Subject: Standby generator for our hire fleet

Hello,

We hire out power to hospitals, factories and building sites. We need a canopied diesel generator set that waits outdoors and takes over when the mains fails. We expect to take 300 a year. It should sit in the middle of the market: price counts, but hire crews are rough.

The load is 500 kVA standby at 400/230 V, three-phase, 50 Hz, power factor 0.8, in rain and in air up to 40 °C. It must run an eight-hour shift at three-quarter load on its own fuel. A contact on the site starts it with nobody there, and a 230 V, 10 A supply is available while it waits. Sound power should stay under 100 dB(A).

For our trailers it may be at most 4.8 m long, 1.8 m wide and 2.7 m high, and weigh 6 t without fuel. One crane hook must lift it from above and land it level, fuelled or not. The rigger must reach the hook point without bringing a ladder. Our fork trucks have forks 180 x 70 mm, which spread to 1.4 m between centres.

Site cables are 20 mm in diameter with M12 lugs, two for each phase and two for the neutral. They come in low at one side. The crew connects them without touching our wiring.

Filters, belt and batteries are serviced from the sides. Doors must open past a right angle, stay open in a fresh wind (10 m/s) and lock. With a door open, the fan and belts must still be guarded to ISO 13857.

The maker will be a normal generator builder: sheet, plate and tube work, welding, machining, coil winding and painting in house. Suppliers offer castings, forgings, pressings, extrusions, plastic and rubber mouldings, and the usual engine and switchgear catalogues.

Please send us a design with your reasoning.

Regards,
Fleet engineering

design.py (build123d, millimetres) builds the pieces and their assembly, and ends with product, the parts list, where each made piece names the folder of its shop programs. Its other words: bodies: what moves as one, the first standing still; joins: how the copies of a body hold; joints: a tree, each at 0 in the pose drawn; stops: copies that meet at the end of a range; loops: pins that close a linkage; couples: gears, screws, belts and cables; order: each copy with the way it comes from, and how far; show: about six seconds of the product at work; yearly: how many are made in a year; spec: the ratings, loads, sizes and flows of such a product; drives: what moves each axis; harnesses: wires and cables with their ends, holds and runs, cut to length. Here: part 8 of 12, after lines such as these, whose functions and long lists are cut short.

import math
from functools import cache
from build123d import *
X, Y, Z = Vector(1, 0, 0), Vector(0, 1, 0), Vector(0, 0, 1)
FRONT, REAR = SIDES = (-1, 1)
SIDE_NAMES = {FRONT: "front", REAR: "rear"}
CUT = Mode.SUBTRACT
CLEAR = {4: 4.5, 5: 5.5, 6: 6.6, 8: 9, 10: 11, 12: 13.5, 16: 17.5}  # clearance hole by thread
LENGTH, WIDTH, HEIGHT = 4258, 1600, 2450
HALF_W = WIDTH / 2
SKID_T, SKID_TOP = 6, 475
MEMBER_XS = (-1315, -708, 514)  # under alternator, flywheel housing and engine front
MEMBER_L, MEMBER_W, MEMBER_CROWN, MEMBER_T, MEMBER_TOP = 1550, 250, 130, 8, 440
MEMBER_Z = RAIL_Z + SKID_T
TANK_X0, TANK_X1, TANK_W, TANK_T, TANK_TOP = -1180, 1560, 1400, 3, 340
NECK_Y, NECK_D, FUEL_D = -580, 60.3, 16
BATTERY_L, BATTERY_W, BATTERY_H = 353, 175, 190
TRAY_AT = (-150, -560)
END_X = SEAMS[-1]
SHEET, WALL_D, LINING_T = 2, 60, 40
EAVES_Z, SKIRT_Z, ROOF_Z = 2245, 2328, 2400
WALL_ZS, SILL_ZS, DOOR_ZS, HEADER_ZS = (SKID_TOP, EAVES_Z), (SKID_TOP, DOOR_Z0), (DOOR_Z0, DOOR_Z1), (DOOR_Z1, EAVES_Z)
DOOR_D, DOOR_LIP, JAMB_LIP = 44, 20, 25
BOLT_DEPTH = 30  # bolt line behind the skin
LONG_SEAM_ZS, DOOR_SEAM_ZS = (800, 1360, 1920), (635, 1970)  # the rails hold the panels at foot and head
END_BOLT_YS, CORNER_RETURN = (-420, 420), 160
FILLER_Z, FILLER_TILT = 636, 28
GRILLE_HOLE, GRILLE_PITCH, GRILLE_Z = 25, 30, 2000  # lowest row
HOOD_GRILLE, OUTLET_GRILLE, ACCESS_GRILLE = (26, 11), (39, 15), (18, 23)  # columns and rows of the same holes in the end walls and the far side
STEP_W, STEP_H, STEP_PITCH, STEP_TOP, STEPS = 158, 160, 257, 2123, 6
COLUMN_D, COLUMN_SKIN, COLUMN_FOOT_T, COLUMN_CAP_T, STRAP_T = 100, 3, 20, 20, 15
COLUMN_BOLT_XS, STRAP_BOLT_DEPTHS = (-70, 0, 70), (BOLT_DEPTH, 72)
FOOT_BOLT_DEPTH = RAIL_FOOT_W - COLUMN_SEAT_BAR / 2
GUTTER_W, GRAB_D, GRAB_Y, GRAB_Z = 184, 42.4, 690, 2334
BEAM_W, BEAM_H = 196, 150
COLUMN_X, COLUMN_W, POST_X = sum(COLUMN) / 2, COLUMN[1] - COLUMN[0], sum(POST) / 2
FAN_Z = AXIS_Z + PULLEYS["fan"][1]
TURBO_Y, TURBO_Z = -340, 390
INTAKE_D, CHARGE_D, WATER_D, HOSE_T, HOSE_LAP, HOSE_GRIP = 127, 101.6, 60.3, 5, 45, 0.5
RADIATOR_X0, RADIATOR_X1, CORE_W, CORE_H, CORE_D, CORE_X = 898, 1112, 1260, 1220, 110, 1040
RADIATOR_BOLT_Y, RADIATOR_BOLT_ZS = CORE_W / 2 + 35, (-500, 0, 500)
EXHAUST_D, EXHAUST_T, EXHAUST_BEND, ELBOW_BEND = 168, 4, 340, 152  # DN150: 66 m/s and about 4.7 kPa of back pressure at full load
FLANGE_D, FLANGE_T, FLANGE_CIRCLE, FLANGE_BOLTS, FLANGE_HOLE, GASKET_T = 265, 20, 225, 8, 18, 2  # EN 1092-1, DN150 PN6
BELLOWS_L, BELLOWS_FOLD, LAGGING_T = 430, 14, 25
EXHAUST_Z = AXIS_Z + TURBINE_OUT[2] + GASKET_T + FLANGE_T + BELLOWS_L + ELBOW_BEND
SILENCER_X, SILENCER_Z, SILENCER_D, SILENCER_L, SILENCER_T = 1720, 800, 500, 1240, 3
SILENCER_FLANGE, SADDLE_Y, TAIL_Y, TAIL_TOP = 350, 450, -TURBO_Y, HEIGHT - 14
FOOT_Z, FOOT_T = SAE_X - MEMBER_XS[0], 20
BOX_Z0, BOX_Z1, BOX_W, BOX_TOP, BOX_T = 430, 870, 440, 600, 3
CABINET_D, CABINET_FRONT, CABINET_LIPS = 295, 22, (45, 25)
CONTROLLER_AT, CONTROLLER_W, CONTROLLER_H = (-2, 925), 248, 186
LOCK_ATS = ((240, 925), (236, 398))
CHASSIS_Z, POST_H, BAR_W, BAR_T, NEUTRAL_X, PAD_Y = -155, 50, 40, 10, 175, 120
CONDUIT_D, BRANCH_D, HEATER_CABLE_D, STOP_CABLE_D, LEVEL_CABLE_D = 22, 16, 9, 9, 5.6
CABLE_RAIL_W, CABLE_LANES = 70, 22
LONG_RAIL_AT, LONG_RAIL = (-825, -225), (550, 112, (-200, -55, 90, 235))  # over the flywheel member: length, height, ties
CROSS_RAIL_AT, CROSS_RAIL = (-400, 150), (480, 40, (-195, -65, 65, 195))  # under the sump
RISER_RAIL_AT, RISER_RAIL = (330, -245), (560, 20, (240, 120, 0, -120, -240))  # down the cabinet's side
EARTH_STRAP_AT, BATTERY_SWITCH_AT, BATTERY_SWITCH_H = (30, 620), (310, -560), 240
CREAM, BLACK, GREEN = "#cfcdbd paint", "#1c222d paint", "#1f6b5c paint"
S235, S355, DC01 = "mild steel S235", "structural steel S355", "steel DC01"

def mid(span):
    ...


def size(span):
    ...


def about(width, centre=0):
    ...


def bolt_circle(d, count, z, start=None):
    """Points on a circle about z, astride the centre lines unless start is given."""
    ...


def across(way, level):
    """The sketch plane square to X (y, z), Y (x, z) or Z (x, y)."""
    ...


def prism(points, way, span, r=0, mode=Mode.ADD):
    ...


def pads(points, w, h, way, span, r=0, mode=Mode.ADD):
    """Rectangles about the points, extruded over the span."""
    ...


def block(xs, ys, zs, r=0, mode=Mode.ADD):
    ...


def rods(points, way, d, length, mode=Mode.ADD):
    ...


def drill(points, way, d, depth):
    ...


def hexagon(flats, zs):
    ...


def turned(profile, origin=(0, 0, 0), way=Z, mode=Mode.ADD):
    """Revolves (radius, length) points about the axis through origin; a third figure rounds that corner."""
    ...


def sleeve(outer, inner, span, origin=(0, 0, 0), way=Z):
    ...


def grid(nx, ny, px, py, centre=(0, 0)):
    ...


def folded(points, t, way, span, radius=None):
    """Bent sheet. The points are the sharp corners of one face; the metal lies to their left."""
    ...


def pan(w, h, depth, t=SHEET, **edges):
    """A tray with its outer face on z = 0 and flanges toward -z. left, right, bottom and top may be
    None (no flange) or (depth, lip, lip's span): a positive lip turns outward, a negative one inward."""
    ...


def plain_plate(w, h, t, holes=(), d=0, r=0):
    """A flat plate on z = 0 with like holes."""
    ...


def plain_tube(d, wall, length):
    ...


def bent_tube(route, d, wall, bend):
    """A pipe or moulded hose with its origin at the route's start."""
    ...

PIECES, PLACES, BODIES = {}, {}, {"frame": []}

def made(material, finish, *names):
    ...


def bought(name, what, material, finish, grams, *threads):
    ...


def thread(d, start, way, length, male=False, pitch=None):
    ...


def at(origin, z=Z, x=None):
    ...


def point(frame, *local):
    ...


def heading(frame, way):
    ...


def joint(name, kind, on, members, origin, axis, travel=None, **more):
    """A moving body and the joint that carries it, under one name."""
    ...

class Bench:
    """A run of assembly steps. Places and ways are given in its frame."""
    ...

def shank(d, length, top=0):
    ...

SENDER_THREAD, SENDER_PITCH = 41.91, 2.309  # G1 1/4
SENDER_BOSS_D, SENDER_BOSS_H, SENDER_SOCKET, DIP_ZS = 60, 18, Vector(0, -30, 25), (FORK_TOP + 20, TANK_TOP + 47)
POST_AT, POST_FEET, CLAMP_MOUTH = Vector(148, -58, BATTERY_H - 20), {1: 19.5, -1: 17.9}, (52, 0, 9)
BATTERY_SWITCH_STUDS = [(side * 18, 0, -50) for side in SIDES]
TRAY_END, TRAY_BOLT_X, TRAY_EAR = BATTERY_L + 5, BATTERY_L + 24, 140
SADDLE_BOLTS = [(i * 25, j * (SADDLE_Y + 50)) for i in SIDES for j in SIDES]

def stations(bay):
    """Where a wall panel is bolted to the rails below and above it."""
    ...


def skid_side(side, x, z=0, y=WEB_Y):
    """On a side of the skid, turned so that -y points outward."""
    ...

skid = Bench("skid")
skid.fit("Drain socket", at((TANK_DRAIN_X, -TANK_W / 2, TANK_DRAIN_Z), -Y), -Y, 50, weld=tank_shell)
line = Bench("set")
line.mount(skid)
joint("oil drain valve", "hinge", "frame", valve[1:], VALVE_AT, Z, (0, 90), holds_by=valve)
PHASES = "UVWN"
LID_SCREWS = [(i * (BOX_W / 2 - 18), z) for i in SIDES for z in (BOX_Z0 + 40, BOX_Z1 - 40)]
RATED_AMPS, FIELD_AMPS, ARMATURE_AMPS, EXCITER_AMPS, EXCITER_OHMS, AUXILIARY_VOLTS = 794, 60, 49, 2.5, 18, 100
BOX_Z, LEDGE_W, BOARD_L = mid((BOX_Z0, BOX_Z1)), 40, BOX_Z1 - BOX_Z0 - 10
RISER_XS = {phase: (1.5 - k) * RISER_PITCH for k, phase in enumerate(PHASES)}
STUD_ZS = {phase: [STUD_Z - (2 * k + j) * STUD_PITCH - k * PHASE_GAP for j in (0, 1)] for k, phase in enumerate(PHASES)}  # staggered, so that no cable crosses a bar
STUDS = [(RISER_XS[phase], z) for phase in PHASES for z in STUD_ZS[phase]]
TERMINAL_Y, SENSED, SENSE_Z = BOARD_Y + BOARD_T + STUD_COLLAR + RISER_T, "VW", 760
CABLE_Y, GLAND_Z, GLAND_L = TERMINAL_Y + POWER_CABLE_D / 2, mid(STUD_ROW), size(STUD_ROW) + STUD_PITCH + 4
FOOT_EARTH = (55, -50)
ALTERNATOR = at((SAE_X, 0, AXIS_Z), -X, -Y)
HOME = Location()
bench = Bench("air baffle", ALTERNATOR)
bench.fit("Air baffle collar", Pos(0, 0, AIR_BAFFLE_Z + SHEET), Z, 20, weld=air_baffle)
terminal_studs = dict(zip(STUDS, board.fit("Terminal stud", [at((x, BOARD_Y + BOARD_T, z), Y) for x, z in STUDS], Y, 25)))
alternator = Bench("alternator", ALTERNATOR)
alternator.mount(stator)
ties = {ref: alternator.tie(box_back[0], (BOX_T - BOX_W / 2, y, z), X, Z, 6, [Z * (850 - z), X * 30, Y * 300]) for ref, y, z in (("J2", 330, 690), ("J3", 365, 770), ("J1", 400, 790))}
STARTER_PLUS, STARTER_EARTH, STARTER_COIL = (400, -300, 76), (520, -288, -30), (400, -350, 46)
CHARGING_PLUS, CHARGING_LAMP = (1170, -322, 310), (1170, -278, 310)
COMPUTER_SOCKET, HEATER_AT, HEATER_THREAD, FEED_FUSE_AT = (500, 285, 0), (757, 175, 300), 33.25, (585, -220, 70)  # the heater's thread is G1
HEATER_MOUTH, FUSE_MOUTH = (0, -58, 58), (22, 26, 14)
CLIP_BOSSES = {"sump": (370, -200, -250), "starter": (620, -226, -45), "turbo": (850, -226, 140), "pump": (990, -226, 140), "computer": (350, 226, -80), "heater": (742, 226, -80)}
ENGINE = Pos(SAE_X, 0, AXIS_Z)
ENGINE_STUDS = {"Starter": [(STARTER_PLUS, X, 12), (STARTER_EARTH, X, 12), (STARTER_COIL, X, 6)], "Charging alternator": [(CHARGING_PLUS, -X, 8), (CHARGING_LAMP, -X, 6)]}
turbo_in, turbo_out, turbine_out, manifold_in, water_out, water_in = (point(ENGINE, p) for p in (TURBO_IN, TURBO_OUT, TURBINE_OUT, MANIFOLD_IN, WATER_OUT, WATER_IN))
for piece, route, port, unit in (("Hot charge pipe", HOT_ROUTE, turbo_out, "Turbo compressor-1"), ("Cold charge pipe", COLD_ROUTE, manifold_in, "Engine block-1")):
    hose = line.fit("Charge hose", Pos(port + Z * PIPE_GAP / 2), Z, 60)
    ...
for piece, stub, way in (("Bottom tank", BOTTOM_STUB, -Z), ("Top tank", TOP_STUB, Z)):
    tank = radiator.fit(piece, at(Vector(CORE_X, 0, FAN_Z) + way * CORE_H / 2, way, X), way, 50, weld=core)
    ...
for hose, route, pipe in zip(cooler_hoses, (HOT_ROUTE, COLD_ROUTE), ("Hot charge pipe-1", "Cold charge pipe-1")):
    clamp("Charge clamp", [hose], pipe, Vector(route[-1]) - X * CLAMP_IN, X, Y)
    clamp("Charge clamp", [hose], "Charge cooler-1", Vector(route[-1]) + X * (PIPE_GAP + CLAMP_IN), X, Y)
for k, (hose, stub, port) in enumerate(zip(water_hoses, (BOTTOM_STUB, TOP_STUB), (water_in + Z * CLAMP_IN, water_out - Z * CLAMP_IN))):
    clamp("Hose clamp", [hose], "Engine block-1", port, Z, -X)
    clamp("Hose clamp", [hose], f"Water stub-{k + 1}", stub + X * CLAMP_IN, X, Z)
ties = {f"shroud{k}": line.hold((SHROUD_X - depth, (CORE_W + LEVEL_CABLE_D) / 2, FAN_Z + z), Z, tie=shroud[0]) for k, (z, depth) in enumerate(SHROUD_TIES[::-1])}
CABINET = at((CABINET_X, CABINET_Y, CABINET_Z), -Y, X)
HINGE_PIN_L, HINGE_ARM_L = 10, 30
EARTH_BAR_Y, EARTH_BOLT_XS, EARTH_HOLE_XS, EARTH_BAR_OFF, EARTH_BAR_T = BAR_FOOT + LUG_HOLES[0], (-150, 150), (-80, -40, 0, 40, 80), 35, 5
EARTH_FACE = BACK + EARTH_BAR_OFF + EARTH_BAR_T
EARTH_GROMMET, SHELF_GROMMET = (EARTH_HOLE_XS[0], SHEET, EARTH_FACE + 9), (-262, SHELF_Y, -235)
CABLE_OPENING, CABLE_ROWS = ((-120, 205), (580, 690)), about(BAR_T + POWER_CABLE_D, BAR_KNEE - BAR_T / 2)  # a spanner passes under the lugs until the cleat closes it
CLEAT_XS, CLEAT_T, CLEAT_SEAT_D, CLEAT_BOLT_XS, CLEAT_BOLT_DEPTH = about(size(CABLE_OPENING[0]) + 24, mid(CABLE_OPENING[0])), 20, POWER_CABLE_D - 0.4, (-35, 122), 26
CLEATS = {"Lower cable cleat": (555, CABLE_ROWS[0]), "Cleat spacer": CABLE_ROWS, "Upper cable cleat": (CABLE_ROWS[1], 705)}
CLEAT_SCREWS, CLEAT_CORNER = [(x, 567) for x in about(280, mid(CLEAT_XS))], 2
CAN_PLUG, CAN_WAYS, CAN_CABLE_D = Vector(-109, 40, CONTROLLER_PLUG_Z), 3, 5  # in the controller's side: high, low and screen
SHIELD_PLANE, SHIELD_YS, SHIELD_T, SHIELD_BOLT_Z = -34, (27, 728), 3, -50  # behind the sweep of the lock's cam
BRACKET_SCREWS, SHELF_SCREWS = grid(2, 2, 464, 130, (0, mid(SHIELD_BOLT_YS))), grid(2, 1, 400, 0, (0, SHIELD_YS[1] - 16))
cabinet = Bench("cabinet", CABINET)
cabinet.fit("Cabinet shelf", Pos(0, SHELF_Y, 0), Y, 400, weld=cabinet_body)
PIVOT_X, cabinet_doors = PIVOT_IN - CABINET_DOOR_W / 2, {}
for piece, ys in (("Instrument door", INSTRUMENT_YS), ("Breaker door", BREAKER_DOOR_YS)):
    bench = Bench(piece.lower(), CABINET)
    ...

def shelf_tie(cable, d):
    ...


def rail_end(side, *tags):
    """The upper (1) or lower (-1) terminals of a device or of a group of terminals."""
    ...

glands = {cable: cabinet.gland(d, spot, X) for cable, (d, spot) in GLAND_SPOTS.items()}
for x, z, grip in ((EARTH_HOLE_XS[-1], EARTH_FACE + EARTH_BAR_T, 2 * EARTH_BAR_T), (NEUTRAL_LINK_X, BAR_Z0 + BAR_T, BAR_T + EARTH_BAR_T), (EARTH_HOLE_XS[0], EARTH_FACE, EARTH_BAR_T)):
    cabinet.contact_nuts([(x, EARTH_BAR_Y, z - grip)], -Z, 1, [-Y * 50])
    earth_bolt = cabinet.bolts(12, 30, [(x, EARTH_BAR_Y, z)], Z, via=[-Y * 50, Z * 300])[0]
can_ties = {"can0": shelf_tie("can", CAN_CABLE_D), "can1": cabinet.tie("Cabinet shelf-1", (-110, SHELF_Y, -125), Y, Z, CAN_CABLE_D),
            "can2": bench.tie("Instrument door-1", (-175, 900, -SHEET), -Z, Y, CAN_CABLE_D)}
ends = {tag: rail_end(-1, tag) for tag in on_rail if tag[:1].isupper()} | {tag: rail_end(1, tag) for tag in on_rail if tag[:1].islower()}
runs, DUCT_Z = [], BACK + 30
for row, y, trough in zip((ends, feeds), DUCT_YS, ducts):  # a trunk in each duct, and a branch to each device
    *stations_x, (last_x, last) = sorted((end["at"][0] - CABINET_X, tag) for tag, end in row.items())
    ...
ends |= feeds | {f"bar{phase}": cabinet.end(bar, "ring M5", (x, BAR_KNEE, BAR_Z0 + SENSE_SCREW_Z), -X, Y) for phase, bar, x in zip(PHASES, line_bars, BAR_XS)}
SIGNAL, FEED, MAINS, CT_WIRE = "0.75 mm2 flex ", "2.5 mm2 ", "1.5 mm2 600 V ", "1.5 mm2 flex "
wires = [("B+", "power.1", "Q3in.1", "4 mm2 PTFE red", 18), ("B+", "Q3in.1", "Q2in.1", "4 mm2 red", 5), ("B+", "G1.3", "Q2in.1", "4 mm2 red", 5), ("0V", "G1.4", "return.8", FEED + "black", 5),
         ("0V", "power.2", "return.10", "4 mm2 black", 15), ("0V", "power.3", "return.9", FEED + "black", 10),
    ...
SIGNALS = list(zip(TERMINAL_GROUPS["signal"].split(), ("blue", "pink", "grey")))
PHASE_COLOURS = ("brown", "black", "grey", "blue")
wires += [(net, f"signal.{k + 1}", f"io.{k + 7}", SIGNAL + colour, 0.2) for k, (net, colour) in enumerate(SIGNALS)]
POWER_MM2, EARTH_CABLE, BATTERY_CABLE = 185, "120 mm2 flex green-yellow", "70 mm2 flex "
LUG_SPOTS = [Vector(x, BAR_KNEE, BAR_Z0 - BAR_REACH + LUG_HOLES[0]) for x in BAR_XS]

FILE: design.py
lug_bolts = line.bolts(12, 40, LUG_SPOTS, Y, via=[Y * 4, Z * 130, -Y * 34, Z * 120])  # torqued from the open front, and held through the open back
lug_nuts = line.contact_nuts([spot - Y * BAR_T for spot in LUG_SPOTS], -Y, 40, [-Z * 130])
for phase, colour, bolt, nut, spot in zip(PHASES, PHASE_COLOURS, lug_bolts, lug_nuts, LUG_SPOTS):
    lugs = (line.end(bolt, "ring M12", spot, -Z, Y, mm2=POWER_MM2), line.end(nut, "ring M12", spot - (0, BAR_T, CLEAR[12] / 2), -Z, -Y, mm2=POWER_MM2, after=bolt))
    for k, (z, lug) in enumerate(zip(STUD_ZS[phase], lugs)):  # two cables, their lugs (DIN 46235, 185-12) back to back on the bar; the other lug is crimped after threading
        stud = alternator.end(terminal_studs[RISER_XS[phase], z], "ring M12", (RISER_XS[phase], TERMINAL_Y, z), X, Y, mm2=POWER_MM2, fitted_in_place=True)
        cleat = line.hold((spot.X, CABLE_ROWS[1 - k], -CABINET_D - CLEAT_T / 2), Z, by="Cleat spacer-1", after="Upper cable cleat-1")
        line.harness(f"Power cable {phase}{k + 1}", {"a": stud, "b": lug}, [alternator.run("a", (BOX_W / 2 + 10, CABLE_Y, z), "cleat", "b")],
                     [(phase, "a.1", "b.1", f"{POWER_MM2} mm2 silicone 600 V {colour}", RATED_AMPS / 2)], holds={"cleat": cleat})
for piece in CLEATS:
    line.fit(piece, Pos(0, 0, -CABINET_D - CLEAT_T), *{"Lower": (-Y, 30), "Cleat": (-X, size(CLEAT_XS)), "Upper": (Y, 30)}[piece.split()[0]])
line.screws(6, 25, [(x, y, -CABINET_D - CLEAT_T) for x, y in CLEAT_SCREWS], -Z)
line.bolts(8, 90, [(x, CLEATS["Upper cable cleat"][1], -CABINET_D - CLEAT_T / 2) for x in CLEAT_BOLT_XS], Y)
line.fit("Terminal shield", Pos(0, 0, SHIELD_PLANE), Z, 80)
line.screws(5, 12, [(x, y, SHIELD_PLANE + SHIELD_T) for x, y in BRACKET_SCREWS + SHELF_SCREWS], Z)
for (name, bench), (x, y) in zip(reversed(cabinet_doors.items()), reversed(LOCK_ATS)):
    body, *plug = bench.unit(("Lock body", "Lock plug", "Lock wing"), Pos(x, y, 0), Z, 40)
    BODIES[name] += [body] + bench.fit("Lock nut", Pos(x, y, 0), -Z, 30)
    joint(name + " lock", "hinge", name, plug + bench.fit("Lock cam", Pos(x, y, 0), -Z, 20), point(CABINET, x, y, 0), Y, (0, 90), holds_by=[body, plug[0]])
    line.mount(bench, Y, HINGE_PIN_L + 1, via=[-X * 18, Z * 80])
line.frame = ALTERNATOR
line.contact_nuts([(x, TERMINAL_Y, z) for x, z in STUDS], Y, 30)
line.fit("Terminal box lid", at((0, BOX_TOP, BOX_Z), Y, X), Y, 30)
line.bolts(6, 12, [(x, BOX_TOP + SHEET, z) for x, z in LID_SCREWS], Y)
line.frame = HOME

rear_earth, front_earth = (point(spot, *FOOT_EARTH, FOOT_T) for spot in PLACES["Frame foot"])
skid_earth = Vector(MEMBER_XS[0], 0, MEMBER_TOP) + EARTH_STRAP_AT
rear_bolt, front_bolt, skid_bolt = [line.bolts(12, 30, [spot], Z, via=[Y * math.copysign(45, spot.Y)])[0] for spot in (rear_earth, front_earth, skid_earth)]
line.lead("PE", EARTH_CABLE, 0, line.end(rear_bolt, "ring M12", rear_earth, Y, Z), line.end(skid_bolt, "ring M12", skid_earth, X - Y / 2, Z), name="Earth strap")
line.harness("Earth cable", {"bar": cabinet.end(earth_bolt, "ring M12", (EARTH_HOLE_XS[0], EARTH_BAR_Y, EARTH_FACE), -Y, Z, after=earth_bolt), "foot": line.end(front_bolt, "ring M12", front_earth, -Y, Z, fitted_in_place=True)},
             [cabinet.run("bar", EARTH_GROMMET, Vector(EARTH_GROMMET) - Y * 50, "foot")], [("PE", "bar.1", "foot.1", EARTH_CABLE)])

bought("Battery", "lead-acid starter battery 12 V 110 Ah 920 A, 353 x 175 x 190", "PP", "black plastic", 25000)
batteries = line.fit("Battery", [at((TRAY_AT[0] + side * (BATTERY_L / 2 + 0.25), TRAY_AT[1], TANK_TOP + 4), Z, -X) for side in SIDES], Z, 150)
line.fit("Battery bar", Pos(*TRAY_AT, TANK_TOP + 4 + BATTERY_H), Z, 40)
line.bolts(8, 90, [(TRAY_AT[0] + side * TRAY_BOLT_X, TRAY_AT[1], TANK_TOP + 12 + BATTERY_H) for side in SIDES], Z)
BATTERY_SWITCH = "battery isolating switch 24 V 250 A, 2500 A for 5 s, M10 studs"
bought("Battery switch", BATTERY_SWITCH, "PA6-GF30", "black plastic", 260, thread(22, (0, 0, 0), Z, 16, True, 1.5), *[thread(10, p, -Z, 20, True) for p in BATTERY_SWITCH_STUDS])
bought("Battery switch handle", BATTERY_SWITCH, "PA6-GF30", "red plastic", 25)
bought("Battery switch nut", BATTERY_SWITCH, "brass", "nickel", 18, thread(22, (0, 0, 0), Z, 6, False, 1.5))
switch_at = Pos(*BATTERY_SWITCH_AT, TANK_TOP + BATTERY_SWITCH_H)
battery_switch = line.fit("Battery switch", switch_at, -Z, 25, [-Y * 100])
line.fit("Battery switch nut", switch_at, Z, 25)
battery_switch += line.fit("Battery switch handle", switch_at, Z, 35)
joint("battery switch", "hinge", "frame", battery_switch[1:], switch_at.position, Z, (0, 90), holds_by=battery_switch)
switch_in, switch_out = (line.end(battery_switch[0], "ring M10", point(switch_at, p), Y, -Z) for p in BATTERY_SWITCH_STUDS)
posts = []
for k, side, splay in ((0, 1, 0), (0, -1, 18), (1, 1, -18), (1, -1, 0)):
    piece, spot = f"{'Positive' if side > 0 else 'Negative'} post clamp", PLACES["Battery"][k] * Pos(side * POST_AT.X, POST_AT.Y, POST_AT.Z) * Rot(0, 0, splay - 90)
    bought(piece, f"battery post clamp {'+' if side > 0 else '-'}, tinned brass, for 70 mm2", "brass", "tin", 110)
    posts.append(line.end(line.fit(piece, spot, Z, 30, clamp=[batteries[k]])[0], "screw", point(spot, CLAMP_MOUTH), heading(spot, X)))

line.frame = ENGINE
bought("Coolant heater", "engine block heater 230 V 1500 W with thermostat and thermal cut-out, G1", "brass", "aluminium", 900, thread(HEATER_THREAD, (0, 0, 0), -Z, 18, True, SENDER_PITCH))
bought("Feed fuse", "sealed blade fuse holder with fuse 20 A, 32 V", "PA6", "black plastic", 35)
heater_at, fuse_at = at(HEATER_AT, Y, -X), at(FEED_FUSE_AT, -Y, X)
heater, feed_fuse = line.fit("Coolant heater", heater_at, Y, 130)[0], line.fit("Feed fuse", fuse_at, -Y, 20)[0]
line.bolts(6, 12, [point(fuse_at, 0, 0, 3)], -Y)
clips = {name: line.clip(d, CLIP_BOSSES[name], Y * math.copysign(1, CLIP_BOSSES[name][1]), leg)
         for name, d, leg in (("sump", BRANCH_D, -Z), ("starter", BRANCH_D, -Z), ("turbo", BRANCH_D, -Z), ("pump", BRANCH_D, -Z), ("computer", BRANCH_D, -X), ("heater", HEATER_CABLE_D, -X))}


def cabinet_exit(gland, d):
    """A cable of this size is tied to the shelf, then leaves by its gland."""
    return {"shelf": shelf_tie(gland, d), "gland": glands[gland]}


def rail_ties(lane, d):
    """The ties of a run of this size along the three cable rails, in the left (1) or right (-1) lane."""
    rails = (("Cabinet cable rail", RISER_RAIL, -lane), ("Long cable rail", LONG_RAIL, lane), ("Cross cable rail", CROSS_RAIL, lane))
    return {f"{piece.split()[0].lower()}{k + 1}": Bench(piece, PLACES[piece][0]).hold((x, side * CABLE_LANES / 2, high + d / 2), X, tie=piece + "-1")
            for piece, (_, high, xs), side in rails for k, x in enumerate(xs)}


ties = rail_ties(-1, HEATER_CABLE_D)
line.harness("Heater cable", {"rail": rail_end(-1, "heater"), "heater": line.end(heater, "lead", point(heater_at, HEATER_MOUTH), -Z)}, [line.run("rail", "gland", *ties, "clip", "heater")],
             holds=ties | {"gland": glands["heater"], "clip": clips.pop("heater")},
             cables=[{"kind": "3x1.5 rubber cable H07RN-F", "d": HEATER_CABLE_D, "from": "rail", "to": "heater",
                      "cores": [["HEAT", "1", "1", "brown", 6.5], ["N1", "2", "2", "blue", 6.5], ["PE", "3", "3", "green-yellow", 0]]}])
ties = rail_ties(1, CONDUIT_D)
ends = {"rail": rail_end(-1, "power", "signal"), "plus": line.end("Starter-1", "ring M12", STARTER_PLUS, Z + Y, X), "earth": line.end("Starter-1", "ring M12", STARTER_EARTH, Z, X),
        "coil": line.end("Starter-1", "ring M6", STARTER_COIL, Y, X), "fuse": line.end(feed_fuse, "lead", point(fuse_at, FUSE_MOUTH), X, Z, pitch=10),
        "charge": line.end("Charging alternator-1", "ring M8", CHARGING_PLUS, -Z, -X), "lamp": line.end("Charging alternator-1", "ring M6", CHARGING_LAMP, -Z, -X),
        "ecu": line.end("Engine computer-1", "Deutsch 6", COMPUTER_SOCKET, Y, X),
        "can": cabinet.end("Controller-1", f"pluggable 5.08 {CAN_WAYS}", CAN_PLUG + CONTROLLER_AT, -X, Y, fitted_in_place=True), "level": skid.end("Level sender-1", "Deutsch 2", point(PLACES["Level sender"][0], SENDER_SOCKET), -Y, X)}
fork = list(ties).index("long4")
runs = [line.run("rail", "shelf", "gland", cover="ties"), line.run("gland", *list(ties)[:fork + 1], cover="conduit 16"), line.run(*list(ties)[fork:], "computer", "ecu", cover="conduit 12"),
        line.run("long4", "sump", "starter", "turbo", "pump", cover="conduit 12"), line.run("cross4", "level", cover="sleeve")]
runs += [line.run(*branch.split()) for branch in ("starter plus", "starter earth", "starter coil", "starter fuse", "pump charge", "pump lamp")]
runs += [line.run("shelf", *can_ties, "can")]  # unbroken up to the controller, and clear of the ducts; only the controller earths the screen
wires = [("BATTERY", "charge.1", "plus.1", "16 mm2 silicone red", 70), ("BATTERY", "plus.1", "fuse.1", "4 mm2 silicone red", 18), ("B+", "fuse.2", "rail.1", "4 mm2 silicone red", 18),
         ("0V", "earth.1", "rail.2", "4 mm2 silicone black", 15), ("CRANK", "rail.4", "coil.1", "2.5 mm2 PTFE white", 5),
         ("RUN", "rail.5", "ecu.1", "AWG14 PTFE orange", 10), ("0V", "rail.3", "ecu.2", "AWG14 PTFE black", 10)]
wires += [(net, f"rail.{k + 6}", to, SIGNAL + colour, 0.2) for k, ((net, colour), to) in enumerate(zip(SIGNALS, ("lamp.1", "level.1", "level.2")))]
line.harness("Engine harness", ends, runs, wires, holds=cabinet_exit("engine", 13) | ties | clips | can_ties,
             cables=[{"kind": "3x0.5 screened CAN cable, twisted pair and drain wire", "d": CAN_CABLE_D, "from": "can", "to": "ecu",
                      "cores": [["CANH", "1", "3", "yellow", 0.1], ["CANL", "2", "4", "green", 0.1], ["CAN SCREEN", "3", "5", "grey", 0]]}])
line.lead("BATTERY", BATTERY_CABLE + "red", 70, posts[0], line.end("Starter-1", "ring M12", STARTER_PLUS, -Y, X), name="Starter cable")
line.lead("12V", BATTERY_CABLE + "black", 70, posts[1], posts[2], name="Battery link")
line.lead("BATTERY MINUS", BATTERY_CABLE + "black", 70, posts[3], switch_in, name="Battery switch cable")
line.lead("0V", BATTERY_CABLE + "black", 70, switch_out, line.end("Starter-1", "ring M12", STARTER_EARTH, (-Z).rotate(Axis.X, -30), X), name="Return cable")
for spot, way, d in sum(ENGINE_STUDS.values(), []):
    line.nuts(d, [spot], way, 2 * d + 4)
line.frame = HOME
line.nuts(10, [point(switch_at, p) for p in BATTERY_SWITCH_STUDS], -Z, 22, [-Y * 100])


# ================================================================ Bulkhead and exhaust
made(DC01, CREAM, "Bulkhead")
made(S235, "#8d9094 paint", "Silencer shell", "Silencer end", "Silencer baffle", "Silencer tube", "Silencer stub", "Silencer saddle", "Exhaust flange", "Exhaust pipe", "Tail pipe",
     "Silencer flange", "Exhaust pipe stay", "Silencer drain")  # silicone aluminium paint, for 600 C
made("stainless steel 303", "stainless steel", "Slide bush")
made(S235, CREAM, "Hanger arm")
LAGGING_GRIP = 2  # it is laced tight
LAGGING_D = EXHAUST_D + 2 * (LAGGING_T - LAGGING_GRIP)
BULKHEAD_X, PIPE_HOLE, STUB_HOLE = RADIATOR_X1, 230, EXHAUST_D + 0.3
SILENCER_INLET, STUB_FOOT = Vector(SILENCER_X, TURBO_Y, SILENCER_Z + SILENCER_FLANGE), 210
BELLOWS_AT = turbine_out + Z * (GASKET_T + FLANGE_T)  # upright on the turbine, which carries 8 kg on its outlet's axis; the long run's 10 of growth moves it sideways
ELBOW_AT, ELBOW_CORNER = BELLOWS_AT + Z * BELLOWS_L, Vector(turbine_out.X, TURBO_Y, EXHAUST_Z)
EXHAUST_ROUTE = [ELBOW_CORNER + X * ELBOW_BEND, Vector(SILENCER_X, TURBO_Y, EXHAUST_Z), SILENCER_INLET + Z * (GASKET_T + FLANGE_T)]
LAGGING_CLEAR = 28  # of a flange, for its nuts
CLADDING_ROUTE = [Vector(BULKHEAD_X - 20, TURBO_Y, EXHAUST_Z), EXHAUST_ROUTE[1], EXHAUST_ROUTE[2] + Z * LAGGING_CLEAR]  # all that lies under the roof grating
HANGER_EYE, HANGER_L, HANGER_EYE_T, HANGER_LUG_W, HANGER_LUG_T = Vector(-150, 0, 22), 166, 14, 40, 10  # the lower eye, from the elbow's foot
EXHAUST_STUD_L, EXHAUST_NUT_H = 45, 14.8
JACKET_R = SILENCER_D / 2 + LAGGING_T - LAGGING_GRIP
BAFFLE_YS, BAFFLE_TUBE_D, BAFFLE_TUBE_L, BAFFLE_TUBE_X = (-150, 150), 219, 160, 120
FLAP_PIVOT, FLAP_SWING = (-102, 0, 4), 80
BULKHEAD_BOLTS = [Vector(BULKHEAD_X + SHEET, side * RADIATOR_BOLT_Y, FAN_Z + z) for side in SIDES for z in RADIATOR_BOLT_ZS[:-1]]
STAY_BOLTS = [Vector(BULKHEAD_X + SHEET, side * RADIATOR_BOLT_Y, FAN_Z + RADIATOR_BOLT_ZS[-1]) for side in SIDES]
SLIDE_TRAVEL, SLIDE_SET, SLIDE_PLAY, BUSH_RIM = 14, 5, 0.4, 3  # a slot gives 2 toward cold and 12 toward hot: the drum grows 5.4, the upright pipes 8.2
PIPE_STAY, TAIL_STAY = (at(bolt - Z * SLIDE_SET, Z * side, X) for side, bolt in zip(SIDES, STAY_BOLTS))
STAY_BAR_W, STAY_BAR_T = 50, SKID_T
STAY_KNEE, STAY_PIPE = Vector(0, -35), Vector(SILENCER_X - BULKHEAD_X - SHEET, TAIL_Y - RADIATOR_BOLT_Y)
BUSH_D, BUSH_BORE, BUSH_L = 12, 8.5, SKID_T + SLIDE_PLAY + BUSH_RIM
BUSH_OUTSIDE = [(BUSH_D / 2, 0), (BUSH_D / 2, BUSH_L - BUSH_RIM), (BUSH_D, BUSH_L - BUSH_RIM), (BUSH_D, BUSH_L)]
WEEP_D, WEEP_Z, WEEP_THREAD_L, BAFFLE_NOTCH_D = 21, 500, 18, 24  # its end is threaded G1/2
WEEP_ROUTE = [Vector(SILENCER_X, TURBO_Y, SILENCER_Z - SILENCER_D / 2 + SILENCER_T), Vector(SILENCER_X, TURBO_Y, WEEP_Z), Vector(END_X + 30, TURBO_Y, WEEP_Z)]  # out through the end wall
WEEP_PIPE = WEEP_ROUTE, WEEP_D, 2.5, 2 * WEEP_D


def make_bulkhead():
    half = [(712, MEMBER_Z + MEMBER_T), (712, SKID_TOP + 4), (HALF_W - 6, SKID_TOP + 4), (HALF_W - 6, EXHAUST_Z)]
    with BuildPart() as bulkhead:
        prism(half + [(-y, z) for y, z in half[::-1]], Z, (0, SHEET))
        block(about(CORE_W), about(CORE_H, FAN_Z), (0, SHEET), 10, CUT)
        drill([(TURBO_Y, EXHAUST_Z)], Z, PIPE_HOLE, SHEET)
        drill([(side * RADIATOR_BOLT_Y, FAN_Z + z) for side in SIDES for z in RADIATOR_BOLT_ZS], Z, CLEAR[8], SHEET)
        drill([(side * (HALF_W - BOLT_DEPTH), z) for side in SIDES for z in LONG_SEAM_ZS], Z, CLEAR[8], SHEET)
    return bulkhead.part


def make_silencer_shell():
    with BuildPart() as shell:
        sleeve(SILENCER_D, SILENCER_D - 2 * SILENCER_T, about(SILENCER_L), way=Y)
        drill([(0, y, 0) for y in (TURBO_Y, TAIL_Y)], Z, STUB_HOLE, SILENCER_D)
        drill([(0, TURBO_Y, 0)], -Z, WEEP_D + 0.2, SILENCER_D)
    return shell.part


def make_silencer_end():
    with BuildPart() as end:
        rods([(0, 0, -2)], Z, SILENCER_D - 2 * SILENCER_T, 4)
    return end.part


def make_silencer_baffle():
    with BuildPart() as baffle:
        rods([(0, 0, -2)], Z, SILENCER_D - 2 * SILENCER_T, 4)
        drill([(BAFFLE_TUBE_X, 0, -2)], Z, BAFFLE_TUBE_D, 4)
        drill([(0, side * (SILENCER_D / 2 - SILENCER_T), -2) for side in SIDES], Z, BAFFLE_NOTCH_D, 4)  # condensate runs through to the drain
    return baffle.part


def make_silencer_tube():
    return plain_tube(BAFFLE_TUBE_D, 3, BAFFLE_TUBE_L)

def make_silencer_stub():
    return plain_tube(EXHAUST_D, EXHAUST_T, SILENCER_FLANGE - FLANGE_T - STUB_FOOT)


def slide_slots(plane, points):
    """Slots along the plane's y for the slide bushes."""
    with BuildSketch(plane) as slots:
        with Locations(*points):
            SlotCenterToCenter(SLIDE_TRAVEL, BUSH_D + 0.6, rotation=90)
    extrude(slots.sketch, SKID_T, mode=CUT)


def make_silencer_saddle():
    foot = MEMBER_TOP - SILENCER_Z
    with BuildPart() as saddle:  # the front one is bolted tight, the rear one slides on bushes
        folded([(0, -150), (0, foot), (80, foot)], SKID_T, X, about(340))
        drill([(0, -10, 0)], Y, SILENCER_D, 30)
        slide_slots(across(Z, foot), [(x, y - SADDLE_Y - SLIDE_SET) for x, y in SADDLE_BOLTS if y > 0])
    return saddle.part


def make_slide_bush():
    with BuildPart() as bush:  # the bolt clamps the bush, and the slotted plate slides under its rim
        turned([(BUSH_BORE / 2, 0), *BUSH_OUTSIDE, (BUSH_BORE / 2, BUSH_L)])
    return bush.part


def make_silencer_drain():
    return bent_tube(*WEEP_PIPE)


def make_exhaust_stud():
    with BuildPart() as stud:
        shank(16, FLANGE_T, EXHAUST_STUD_L)
        hexagon(24, (GASKET_T + FLANGE_T, GASKET_T + FLANGE_T + EXHAUST_NUT_H))  # its nut, as tightened
    return stud.part


def flange_ring(t, hole=FLANGE_HOLE):
    sleeve(FLANGE_D, EXHAUST_D - 2 * EXHAUST_T, (0, t))
    drill(bolt_circle(FLANGE_CIRCLE, FLANGE_BOLTS, 0), Z, hole, t)


def make_silencer_flange():
    with BuildPart() as flange:
        flange_ring(FLANGE_T, 16)  # tapped M16
    return flange.part


def make_exhaust_flange():
    with BuildPart() as flange:
        flange_ring(FLANGE_T)
    return flange.part


def make_exhaust_gasket():
    with BuildPart() as gasket:
        flange_ring(GASKET_T)
    return gasket.part


def quarter_turn(d, wall):
    """From upright at the origin round to +x."""
    with BuildSketch() as section:
        Circle(d / 2)
        Circle(d / 2 - wall, mode=CUT)
    revolve(section.sketch, Axis((ELBOW_BEND, 0, 0), Y), 90)


def make_exhaust_bellows():
    r, crest = EXHAUST_D / 2, EXHAUST_D / 2 + BELLOWS_FOLD
    roots = [z for pack in (110, BELLOWS_L - 110) for z, _ in grid(10, 1, 14, 0, (pack, 0))]
    folds = [p for z in roots for p in ((r, z - 5), (crest, z - 2), (crest, z + 2), (r, z + 5))]
    with BuildPart() as bellows:  # two packs of folds, so that it also follows the engine sideways; the origin is its elbow's foot
        block((HANGER_EYE.X - HANGER_LUG_W / 2, 0), about(HANGER_LUG_T), about(HANGER_LUG_W, HANGER_EYE.Z))
        drill([(ELBOW_BEND, -HANGER_LUG_T, 0)], Y, 2 * ELBOW_BEND + EXHAUST_D - EXHAUST_T, 2 * HANGER_LUG_T)
        drill([HANGER_EYE - Y * HANGER_LUG_T], Y, 10, 2 * HANGER_LUG_T)  # tapped M10
        quarter_turn(EXHAUST_D, EXHAUST_T)
        turned([(r - EXHAUST_T, 0), (r, 0), *folds, (r, BELLOWS_L), (r - EXHAUST_T, BELLOWS_L)], (0, 0, -BELLOWS_L))
    return bellows.part


def make_hanger_arm():
    reach, half = ELBOW_AT.X + HANGER_EYE.X - COLUMN_X - BEAM_W / 2, HANGER_LUG_W / 2
    with BuildPart() as arm:  # on the lifting beam
        prism([(half, -half), (half, half - 4), (-reach, half - 4), (-reach, -70), (-half - 10, -half)], Y, about(HANGER_LUG_T))
        drill([-Y * HANGER_LUG_T], Y, 10, 2 * HANGER_LUG_T)  # tapped M10
    return arm.part


def make_spring_hanger():
    eyes = [(0, -HANGER_EYE_T / 2, z) for z in (0, HANGER_L)]
    with BuildPart() as hanger:  # at its cold setting
        turned([(0, 0), (5, 0), (5, 36), (24, 36, 3), (24, HANGER_L - 26, 3), (5, HANGER_L - 26), (5, HANGER_L), (0, HANGER_L)])
        rods(eyes, Y, 28, HANGER_EYE_T)
        drill(eyes, Y, 10.2, HANGER_EYE_T)
    return hanger.part


def make_exhaust_lagging():
    bore, swell = EXHAUST_D / 2 - LAGGING_GRIP, BELLOWS_L - 40
    with BuildPart() as jacket:  # over bellows, elbow and pipe, as far as the bulkhead
        quarter_turn(LAGGING_D, LAGGING_T)
        turned([(bore + BELLOWS_FOLD, LAGGING_CLEAR), (LAGGING_D / 2 + BELLOWS_FOLD, LAGGING_CLEAR), (LAGGING_D / 2 + BELLOWS_FOLD, swell + 15), (LAGGING_D / 2, BELLOWS_L),
                (bore, BELLOWS_L), (bore, swell + 15), (bore + BELLOWS_FOLD, swell)], (0, 0, -BELLOWS_L))
        extrude(jacket.faces().filter_by(Plane.YZ).sort_by(Axis.X)[-1], CLADDING_ROUTE[0].X - EXHAUST_ROUTE[0].X)
        block((HANGER_EYE.X, 0), about(HANGER_LUG_T + 2), about(HANGER_LUG_W + 2, HANGER_EYE.Z), mode=CUT)
    return jacket.part


def make_exhaust_pipe():
    return bent_tube(EXHAUST_ROUTE, EXHAUST_D, EXHAUST_T, EXHAUST_BEND)


def stay_opening(stay, origin):
    """Room for a pipe's stay through what covers the pipe."""
    with Locations(Pos(-origin) * stay * at(STAY_KNEE, STAY_PIPE - STAY_KNEE, Z)):
        Box(STAY_BAR_W + 4, 3 * STAY_BAR_T, (STAY_PIPE - STAY_KNEE).length, align=(Align.CENTER, Align.CENTER, Align.MIN), mode=CUT)


def make_pipe_cladding():
    with BuildPart() as cover:
        add(bent_tube(CLADDING_ROUTE, LAGGING_D, LAGGING_T, EXHAUST_BEND))
        stay_opening(PIPE_STAY, CLADDING_ROUTE[0])
    return cover.part


def make_silencer_jacket():
    end = SILENCER_L / 2 + LAGGING_T
    with BuildPart() as jacket:  # keeps the drum's heat off linings and fuel tank; its aluminium skin sheds the rain, and is open below
        turned([(0, -end), (JACKET_R, -end, 20), (JACKET_R, end, 20), (0, end)], way=Y)
        rods([(0, TAIL_Y, 0)], Z, LAGGING_D, ROOF_Z - 50 - SILENCER_Z)
        drill([(0, -SILENCER_L / 2, 0)], Y, 2 * (JACKET_R - LAGGING_T), SILENCER_L)
        drill([(0, y, 0) for y in (TURBO_Y, TAIL_Y)], Z, STUB_HOLE, ROOF_Z)
        drill([(0, TURBO_Y, 0)], -Z, WEEP_D + 14, SILENCER_D)
        stay_opening(TAIL_STAY, Vector(SILENCER_X, 0, SILENCER_Z))
        pads([(0, side * (SADDLE_Y + SKID_T / 2)) for side in SIDES], 344, SKID_T + 4, Z, (-SILENCER_D, 0), mode=CUT)
    return jacket.part


def make_tail_pipe():
    return plain_tube(EXHAUST_D, EXHAUST_T, TAIL_TOP - SILENCER_Z - STUB_FOOT)


def make_exhaust_pipe_stay():
    knee, pipe = STAY_KNEE, STAY_PIPE
    with BuildPart() as stay:  # steadies an upright pipe, and slides up with it as it grows
        folded([(0, 20), knee, pipe - (pipe - knee).normalized() * EXHAUST_D / 2], STAY_BAR_T, Z, about(STAY_BAR_W))
        slide_slots(Plane.YZ, [(0, 0)])
    return stay.part


def make_rain_cap_collar():
    x, _, z = FLAP_PIVOT
    with BuildPart() as collar:
        pads([(x + 2, y) for y in (-5.2, 5.2)], 36, 4, Z, (-28, z + 8))
        block((x - 16, x + 18), about(8), (-28, -24))
        block((EXHAUST_D / 2, EXHAUST_D / 2 + 22), about(12), (-28, -6))
        rods([(0, 0, -28)], Z, EXHAUST_D + 5, 22)
        drill([(0, 0, -28)], Z, EXHAUST_D, 28)
        drill([(0, 0, -1)], Z, EXHAUST_D + 16, 20)
        rods([(x, -9, z), (EXHAUST_D / 2 + 13, -9, -17)], Y, 6, 18)
    return collar.part


def make_rain_flap():
    x, _, z = FLAP_PIVOT
    with BuildPart() as flap:
        rods([(0, 0, 0)], Z, EXHAUST_D + 10, SHEET)
        prism([(x - 27, z - 6), (x + 12, z - 6), (x + 14, 1), (0, 1), (0, 4), (x, z + 6), (x - 27, z + 6)], Y, about(6))
        drill([(x, -9, z)], Y, 6.2, 18)
    return flap.part


RAIN_CAP = "exhaust rain cap 168 mm, clamp-on, with counterweight"
bought("Exhaust gasket", "exhaust gasket DN150 PN6, graphite on steel", "graphite", "dark grey paint", 140)
bought("Exhaust bellows", "stainless double exhaust bellows DN150 x 430 with 90 degree elbow, hanger lug and weld ends, 50 axial, 25 lateral", "stainless steel 304", "stainless steel", 9400,
       thread(10, HANGER_EYE - Y * HANGER_LUG_T / 2, Y, HANGER_LUG_T))
bought("Exhaust lagging", "laced glass-fibre blanket for DN150 bellows, elbow and pipe, 25 thick, 650 C", "glass fibre fabric", "white fabric", 3400)
bought("Pipe cladding", "glass-fibre pipe insulation DN150, 25 thick, 650 C, clad in lapped and banded 0.6 aluminium", "glass fibre fabric", "aluminium", 4500)
bought("Silencer jacket", "glass-fibre insulation for a drum 500 x 1240 and its tail pipe, 25 thick, 650 C, clad in lapped and banded 0.6 aluminium", "glass fibre fabric", "aluminium", 16900)
bought("Spring hanger", "spring pipe hanger, set to 200 N, 4 N/mm, travel 15 each way, ball-jointed eyes for M10", "steel", "zinc steel", 630)
bought("Exhaust stud", f"stud bolt M16 x {FLANGE_T + EXHAUST_STUD_L} with its nut, both heat-resisting steel 21CrMoV5-7 for 540 C, unplated", "steel 21CrMoV5-7", "blackened steel", 130,
       thread(16, (0, 0, GASKET_T + FLANGE_T), -Z, GASKET_T + 2 * FLANGE_T, True))
bought("Rain cap collar", RAIN_CAP, "steel", "zinc steel", 370)
bought("Rain flap", RAIN_CAP, "steel", "zinc steel", 450)

line.fit("Bulkhead", at((BULKHEAD_X, 0, 0), X, Y), X, 100)
line.bolts(8, 16, BULKHEAD_BOLTS, X)
silencer = Bench("silencer", Pos(SILENCER_X, 0, SILENCER_Z))
drum = silencer.fit("Silencer shell", HOME)
for side, y in zip(SIDES, BAFFLE_YS):
    bench = Bench(SIDE_NAMES[side] + " silencer baffle", silencer.frame)
    baffle = bench.fit("Silencer baffle", at((0, y, 0), Y, X * side), weld=drum)
    bench.fit("Silencer tube", at((side * BAFFLE_TUBE_X, y - BAFFLE_TUBE_L / 2, 0), Y), Y, 100, weld=baffle)
    silencer.mount(bench, Y * side, 560)
stub = silencer.fit("Silencer stub", Pos(0, TURBO_Y, STUB_FOOT), Z, 60, weld=drum)
silencer.fit("Silencer flange", Pos(0, TURBO_Y, SILENCER_FLANGE - FLANGE_T), Z, 40, weld=stub)
tail_pipe = silencer.fit("Tail pipe", Pos(0, TAIL_Y, STUB_FOOT), Z, 60, weld=drum)
silencer.fit("Exhaust pipe stay", silencer.frame.inverse() * TAIL_STAY, -X, 30, weld=tail_pipe)
for side in SIDES:
    silencer.fit("Silencer end", at((0, side * (SILENCER_L / 2 - 8), 0), Y), Y * side, 40, weld=drum)
silencer.fit("Silencer saddle", [at((0, side * SADDLE_Y, 0), Z, X * side) for side in SIDES], -Z, 120, weld=drum)
silencer.fit("Silencer drain", silencer.frame.inverse() * Pos(WEEP_ROUTE[0]), -Z, 30, weld=drum)
line.mount(silencer, Z, 200)


def slide_bolts(points, way, via=()):
    line.fit("Slide bush", [at(p, way) for p in points], way, 15, via)
    line.bolts(8, 20, [Vector(p) + way * BUSH_L for p in points], way, via=via)


line.bolts(10, 20, [(SILENCER_X + x, y, MEMBER_TOP + SKID_T) for x, y in SADDLE_BOLTS if y < 0], Z, via=[-Y * 170])
slide_bolts([(SILENCER_X + x, y, MEMBER_TOP) for x, y in SADDLE_BOLTS if y > 0], Z, [Y * 170])
FLANGE_JOINTS = turbine_out, SILENCER_INLET
line.fit("Exhaust gasket", [Pos(face) for face in FLANGE_JOINTS], Z, 60)
bench = Bench("exhaust pipe")
bellows = bench.fit("Exhaust bellows", Pos(ELBOW_AT))
pipe = bench.fit("Exhaust pipe", Pos(EXHAUST_ROUTE[0]), X, 30, weld=bellows)  # with 309L filler
for face, end in zip(FLANGE_JOINTS, (bellows, pipe)):
    bench.fit("Exhaust flange", Pos(face + Z * GASKET_T), -Z, 30, weld=end)
bench.fit("Exhaust pipe stay", PIPE_STAY, -X, 30, weld=pipe)
line.mount(bench, Z, 200)
slide_bolts(STAY_BOLTS, X)
flange_studs = {side: [Vector(p) for p in bolt_circle(FLANGE_CIRCLE, FLANGE_BOLTS, 0) if p[1] * side > 0] for side in SIDES}  # fitted with nickel paste
STUD_LIFT = 2 * FLANGE_T + GASKET_T + 2
for p in flange_studs[REAR]:  # between the bellows and the rocker cover
    line.fit("Exhaust stud", Pos(turbine_out + p), Z, STUD_LIFT + EXHAUST_STUD_L, [X * math.copysign(20, p.X), Y * (FLANGE_D / 2 - p.Y), Z * 700])
line.fit("Exhaust stud", [Pos(turbine_out + p) for p in flange_studs[FRONT]], Z, STUD_LIFT, [-Y * 500])
for side in SIDES:
    line.fit("Exhaust stud", [Pos(SILENCER_INLET + p) for p in flange_studs[side]], Z, STUD_LIFT, [Y * side * 100, X * 550])
line.fit("Exhaust lagging", Pos(ELBOW_AT), in_place="tied")
line.fit("Pipe cladding", Pos(CLADDING_ROUTE[0]), in_place="wound")
line.fit("Silencer jacket", silencer.frame, in_place="wound")


# ================================================================ Lifting frame
made(S355, CREAM, "Column", "Column foot", "Column cap", "Lifting beam", "Beam strap", "Lifting eye")
made(S235, CREAM, "Column skin", "Step tread", "Column door stop", "Grab lug", "Grab bar")
COLUMN_ZS = (SKID_TOP + COLUMN_FOOT_T, EAVES_Z - STRAP_T - COLUMN_CAP_T)
STEP_ZS = [STEP_TOP - STEP_H - k * STEP_PITCH for k in range(STEPS)]
EYE_Z, EYE_D = 55, 54


def make_column():
    half = COLUMN_W / 2
    with BuildPart() as column:
        folded([(half, COLUMN_SKIN), (half, COLUMN_D), (-half, COLUMN_D), (-half, COLUMN_SKIN)], 6, Z, COLUMN_ZS)
        drill([(-half, BOLT_DEPTH, z) for z in DOOR_SEAM_ZS], X, 8, COLUMN_W)  # tapped M8
    return column.part


def make_column_skin():
    with BuildPart() as skin:
        with BuildSketch():
            with Locations((0, mid(WALL_ZS))):
                Rectangle(COLUMN_W, size(WALL_ZS))
            for z0, z1 in [(z, z + STEP_H) for z in STEP_ZS] + [(COLUMN_ZS[0], STEP_TOP - STEPS * STEP_PITCH)]:
                with BuildSketch(mode=CUT) as step:
                    with Locations((0, mid((z0, z1)))):
                        Rectangle(STEP_W, z1 - z0)
                    fillet(step.vertices().group_by(Axis.Y)[-1], 25)
                    fillet(step.vertices().group_by(Axis.Y)[0], 4)
        extrude(amount=-COLUMN_SKIN)
    return skin.part


def column_plate(t, depths, d):
    with BuildPart() as plate:
        block(about(COLUMN_W), (COLUMN_SKIN, COLUMN_D), (0, t))
        drill([(x, y) for x in COLUMN_BOLT_XS for y in depths], Z, d, t)
    return plate.part


def make_column_foot():
    return column_plate(COLUMN_FOOT_T, [FOOT_BOLT_DEPTH], CLEAR[16])


def make_column_cap():
    return column_plate(COLUMN_CAP_T, STRAP_BOLT_DEPTHS, 12)  # tapped M12


def make_step_tread():
    with BuildPart() as tread:
        block(about(COLUMN_W - 12), (COLUMN_SKIN, COLUMN_D - 6), (-4, 0))
        chamfer(tread.edges().filter_by(Axis.Z).group_by(Axis.Y)[-1], 10)
    return tread.part


def make_column_door_stop():
    with BuildPart() as angle:
        folded([(JAMB_LIP, SHEET), (0, SHEET), (0, -25)], SHEET, Y, about(size(DOOR_ZS)))
    return angle.part


def make_lifting_beam():
    with BuildPart() as beam:
        folded([(-BEAM_W / 2, 0), (-BEAM_W / 2, -BEAM_H), (BEAM_W / 2, -BEAM_H), (BEAM_W / 2, 0)], 6, Y, about(WIDTH - 2 * COLUMN_D - 4))
    return beam.part


STRAP_BOLTS = [(x, side * (HALF_W - depth)) for x in COLUMN_BOLT_XS for depth in STRAP_BOLT_DEPTHS for side in SIDES]


def make_beam_strap():
    return plain_plate(COLUMN_W, WIDTH - 2 * COLUMN_SKIN, STRAP_T, STRAP_BOLTS, CLEAR[12])


def eye_plate(foot, z, r, hole, t):
    with BuildPart() as eye:
        prism([(-foot / 2, 0), (foot / 2, 0), (r, z), (-r, z)], Z, about(t))
        rods([(0, z, -t / 2)], Z, 2 * r, t)
        block(about(2 * foot), (-r, 0), about(t), mode=CUT)
        drill([(0, z, -t / 2)], Z, hole, t)
    return eye.part


def make_lifting_eye():
    return eye_plate(160, EYE_Z, 58, EYE_D, 25)


def make_grab_lug():
    return eye_plate(56, GRAB_Z - EAVES_Z, 28, GRAB_D + 0.2, 5)


def make_grab_bar():
    return plain_tube(GRAB_D, 3.2, GUTTER_W - 2)


def wall(side, x, z, depth=0):
    """On a side wall: x to the right as seen from outside, y up, z outward."""
    return at((x, side * (HALF_W - depth), z), Y * side, X * -side)


def bolt_line(side, x, z):
    return x, side * (HALF_W - BOLT_DEPTH), z


for side in SIDES:
    bench = Bench(SIDE_NAMES[side] + " column", skid_side(side, COLUMN_X, 0, HALF_W))
    column = bench.fit("Column", HOME)
    bench.fit("Column foot", Pos(0, 0, SKID_TOP), -Z, 30, weld=column)
    bench.fit("Column cap", Pos(0, 0, COLUMN_ZS[1]), Z, 30, weld=column)
    bench.fit("Step tread", [Pos(0, 0, z) for z in STEP_ZS], -Y, 110, weld=column)
    bench.fit("Column skin", at((0, 0, 0), -Y, X), -Y, 30, weld=column)
    for hand in SIDES:
        jamb = at((hand * COLUMN_W / 2, WALL_D, mid(DOOR_ZS)), -Y, X * hand)
        door_stop = bench.fit("Column door stop", jamb, Y, 60, weld=column)
        bench.fit("Latch strike", jamb, Y, 60, weld=door_stop)
    line.mount(bench, Y * side, 150)
    for x in sorted(COLUMN_BOLT_XS, key=abs, reverse=True):  # through the lowest step
        line.bolts(16, 40, [(COLUMN_X + x, side * (HALF_W - FOOT_BOLT_DEPTH), COLUMN_ZS[0])], Z, via=[X * -x])
bench = Bench("lifting beam", Pos(COLUMN_X, 0, EAVES_Z))
strap = bench.fit("Beam strap", Pos(0, 0, -STRAP_T))
beam = bench.fit("Lifting beam", Pos(0, 0, -STRAP_T), -Z, 30, weld=strap)
HANGER_EYES = [ELBOW_AT + HANGER_EYE + Z * z for z in (0, HANGER_L)]
bench.fit("Hanger arm", bench.frame.inverse() * Pos(HANGER_EYES[1]), X, 30, weld=beam)
bench.fit("Lifting eye", at((0, 0, 0), -Y, X), Z, 30, weld=strap)
for side in SIDES:
    lugs = bench.fit("Grab lug", [at((x, side * GRAB_Y, 0), X, Y) for x in about(GUTTER_W - 7)], Z, 30, weld=strap)
    bench.fit("Grab bar", at((1 - GUTTER_W / 2, side * GRAB_Y, GRAB_Z - EAVES_Z), X), X, 220, weld=lugs)
line.mount(bench, Z, 200)
line.bolts(12, 30, [(COLUMN_X + x, y, EAVES_Z) for x, y in STRAP_BOLTS], Z)
line.fit("Spring hanger", Pos(HANGER_EYES[0] - Y * (HANGER_LUG_T + HANGER_EYE_T) / 2), -Y, 60, [X * 40, -Y * 500])
line.bolts(10, 25, [eye - Y * (HANGER_LUG_T / 2 + HANGER_EYE_T) for eye in HANGER_EYES], -Y)


# ================================================================ Canopy walls: each panel as seen from outside, its face on z = 0
made(DC01, CREAM, "Front corner post", "Rear corner post", "Front post", "Rear post", "Control sill", "Alternator sill", "Engine sill", "Control header",
     "Alternator header", "Engine header", "Front radiator panel", "Rear radiator panel", "Outlet panel", "Rear inlet panel", "Inlet baffle", "Access cover",
     "Inlet end wall", "Outlet end wall", "Inlet hood", "Low inlet hood", "Hood cheek", "Alternator blade", "Engine blade", "Tall engine blade")
made(S235, CREAM, "Access frame bar")
made("aluminium 5052-H32", "aluminium", "Rating plate")
made("rubber EPDM", "black rubber", "Cable flap")
JAMB = (WALL_D, JAMB_LIP, [z - mid(WALL_ZS) for z in DOOR_ZS])
END_WALL_W, RETURN = WIDTH - 2 * CORNER_RETURN, (CORNER_RETURN, -WALL_D, None)
SKIN = (-SHEET, 0)
BAFFLE_W, BAFFLE_H, BAFFLE_D, BAFFLE_Z = 570, 900, 270, 1150
ACCESS_W, ACCESS_ZS, ACCESS_LAP, ACCESS_BAR_W, ACCESS_BAR_T = 584, (694, 1890), 36, 30, 8  # the way to the terminal box, the regulator and the diodes
ACCESS_BOLTS = grid(2, 2, ACCESS_W + ACCESS_LAP, 800)
OUTLET_VENT_Z, END_LINING_Z = 1995, 1155
END_STRIP_Y, END_SILL_Z = 500, 604  # the linings beside and under the hoods
HOOD_GRILLE_Z = 1 + (GRILLE_HOLE + (HOOD_GRILLE[1] - 1) * GRILLE_PITCH) / 2  # its lowest edge lies just under the top of the hood's floor
BLADE_ZS, BLADE_H, TALL_BLADE_H = (1987, 2082), 58, 84
FILLER_OPENING, FILLER_SPIGOT = (154, 208), (0, -45, -130)
FILLER_FLOOR = Pos(0, -32, -43) * Rot(-FILLER_TILT, 0, 0)
FILLER_ROUTE = [(POST_X, -HALF_W - FILLER_SPIGOT[2] - HOSE_LAP + 10, FILLER_Z + FILLER_SPIGOT[1]), (POST_X, NECK_Y, FILLER_Z + FILLER_SPIGOT[1]), (POST_X, NECK_Y, TANK_TOP + 22)]
LININGS = {"Corner lining": (105, 1700), "Sill lining": (625, 125), "Radiator panel lining": (360, 1700), "Outlet panel lining": (840, 1700), "End wall lining": (1180, 1210),
           "Baffle lining": (550, 900), "Door lining": (636, 470), "Roof lining": (400, 1400), "Short post lining": (170, 400)}

HEADER_LININGS = about(LININGS["Sill lining"][1] + 2)  # two strips, one over the other
HOOD_LINING_T = 10
made("foam", "black foam", *LININGS, "Hood lining")


def make_lining(name):
    return plain_plate(*LININGS[name], LINING_T)


def panel(bay, zs, seams=(DOOR_SEAM_ZS, DOOR_SEAM_ZS), **edges):
    """A wall tray with the bolt holes of its left, right, lower and upper flanges."""
    w, h = size(bay), size(zs)
    pan(w, h, WALL_D, **edges)
    for hand, levels in zip(SIDES, seams):
        if levels:
            drill([(hand * w / 2, z - mid(zs), -BOLT_DEPTH) for z in levels if zs[0] < z < zs[1]], X * -hand, CLEAR[8], SHEET)
    for hand, z in zip(SIDES, zs):
        if z in WALL_ZS:
            drill([(x - mid(bay), hand * h / 2, -BOLT_DEPTH) for x in stations(bay)], Y * -hand, CLEAR[8], SHEET)


def skin_holes(points, d, centre=(0, 0)):
    drill([(centre[0] + x, centre[1] + y, 0) for x, y in points], -Z, d, SHEET)
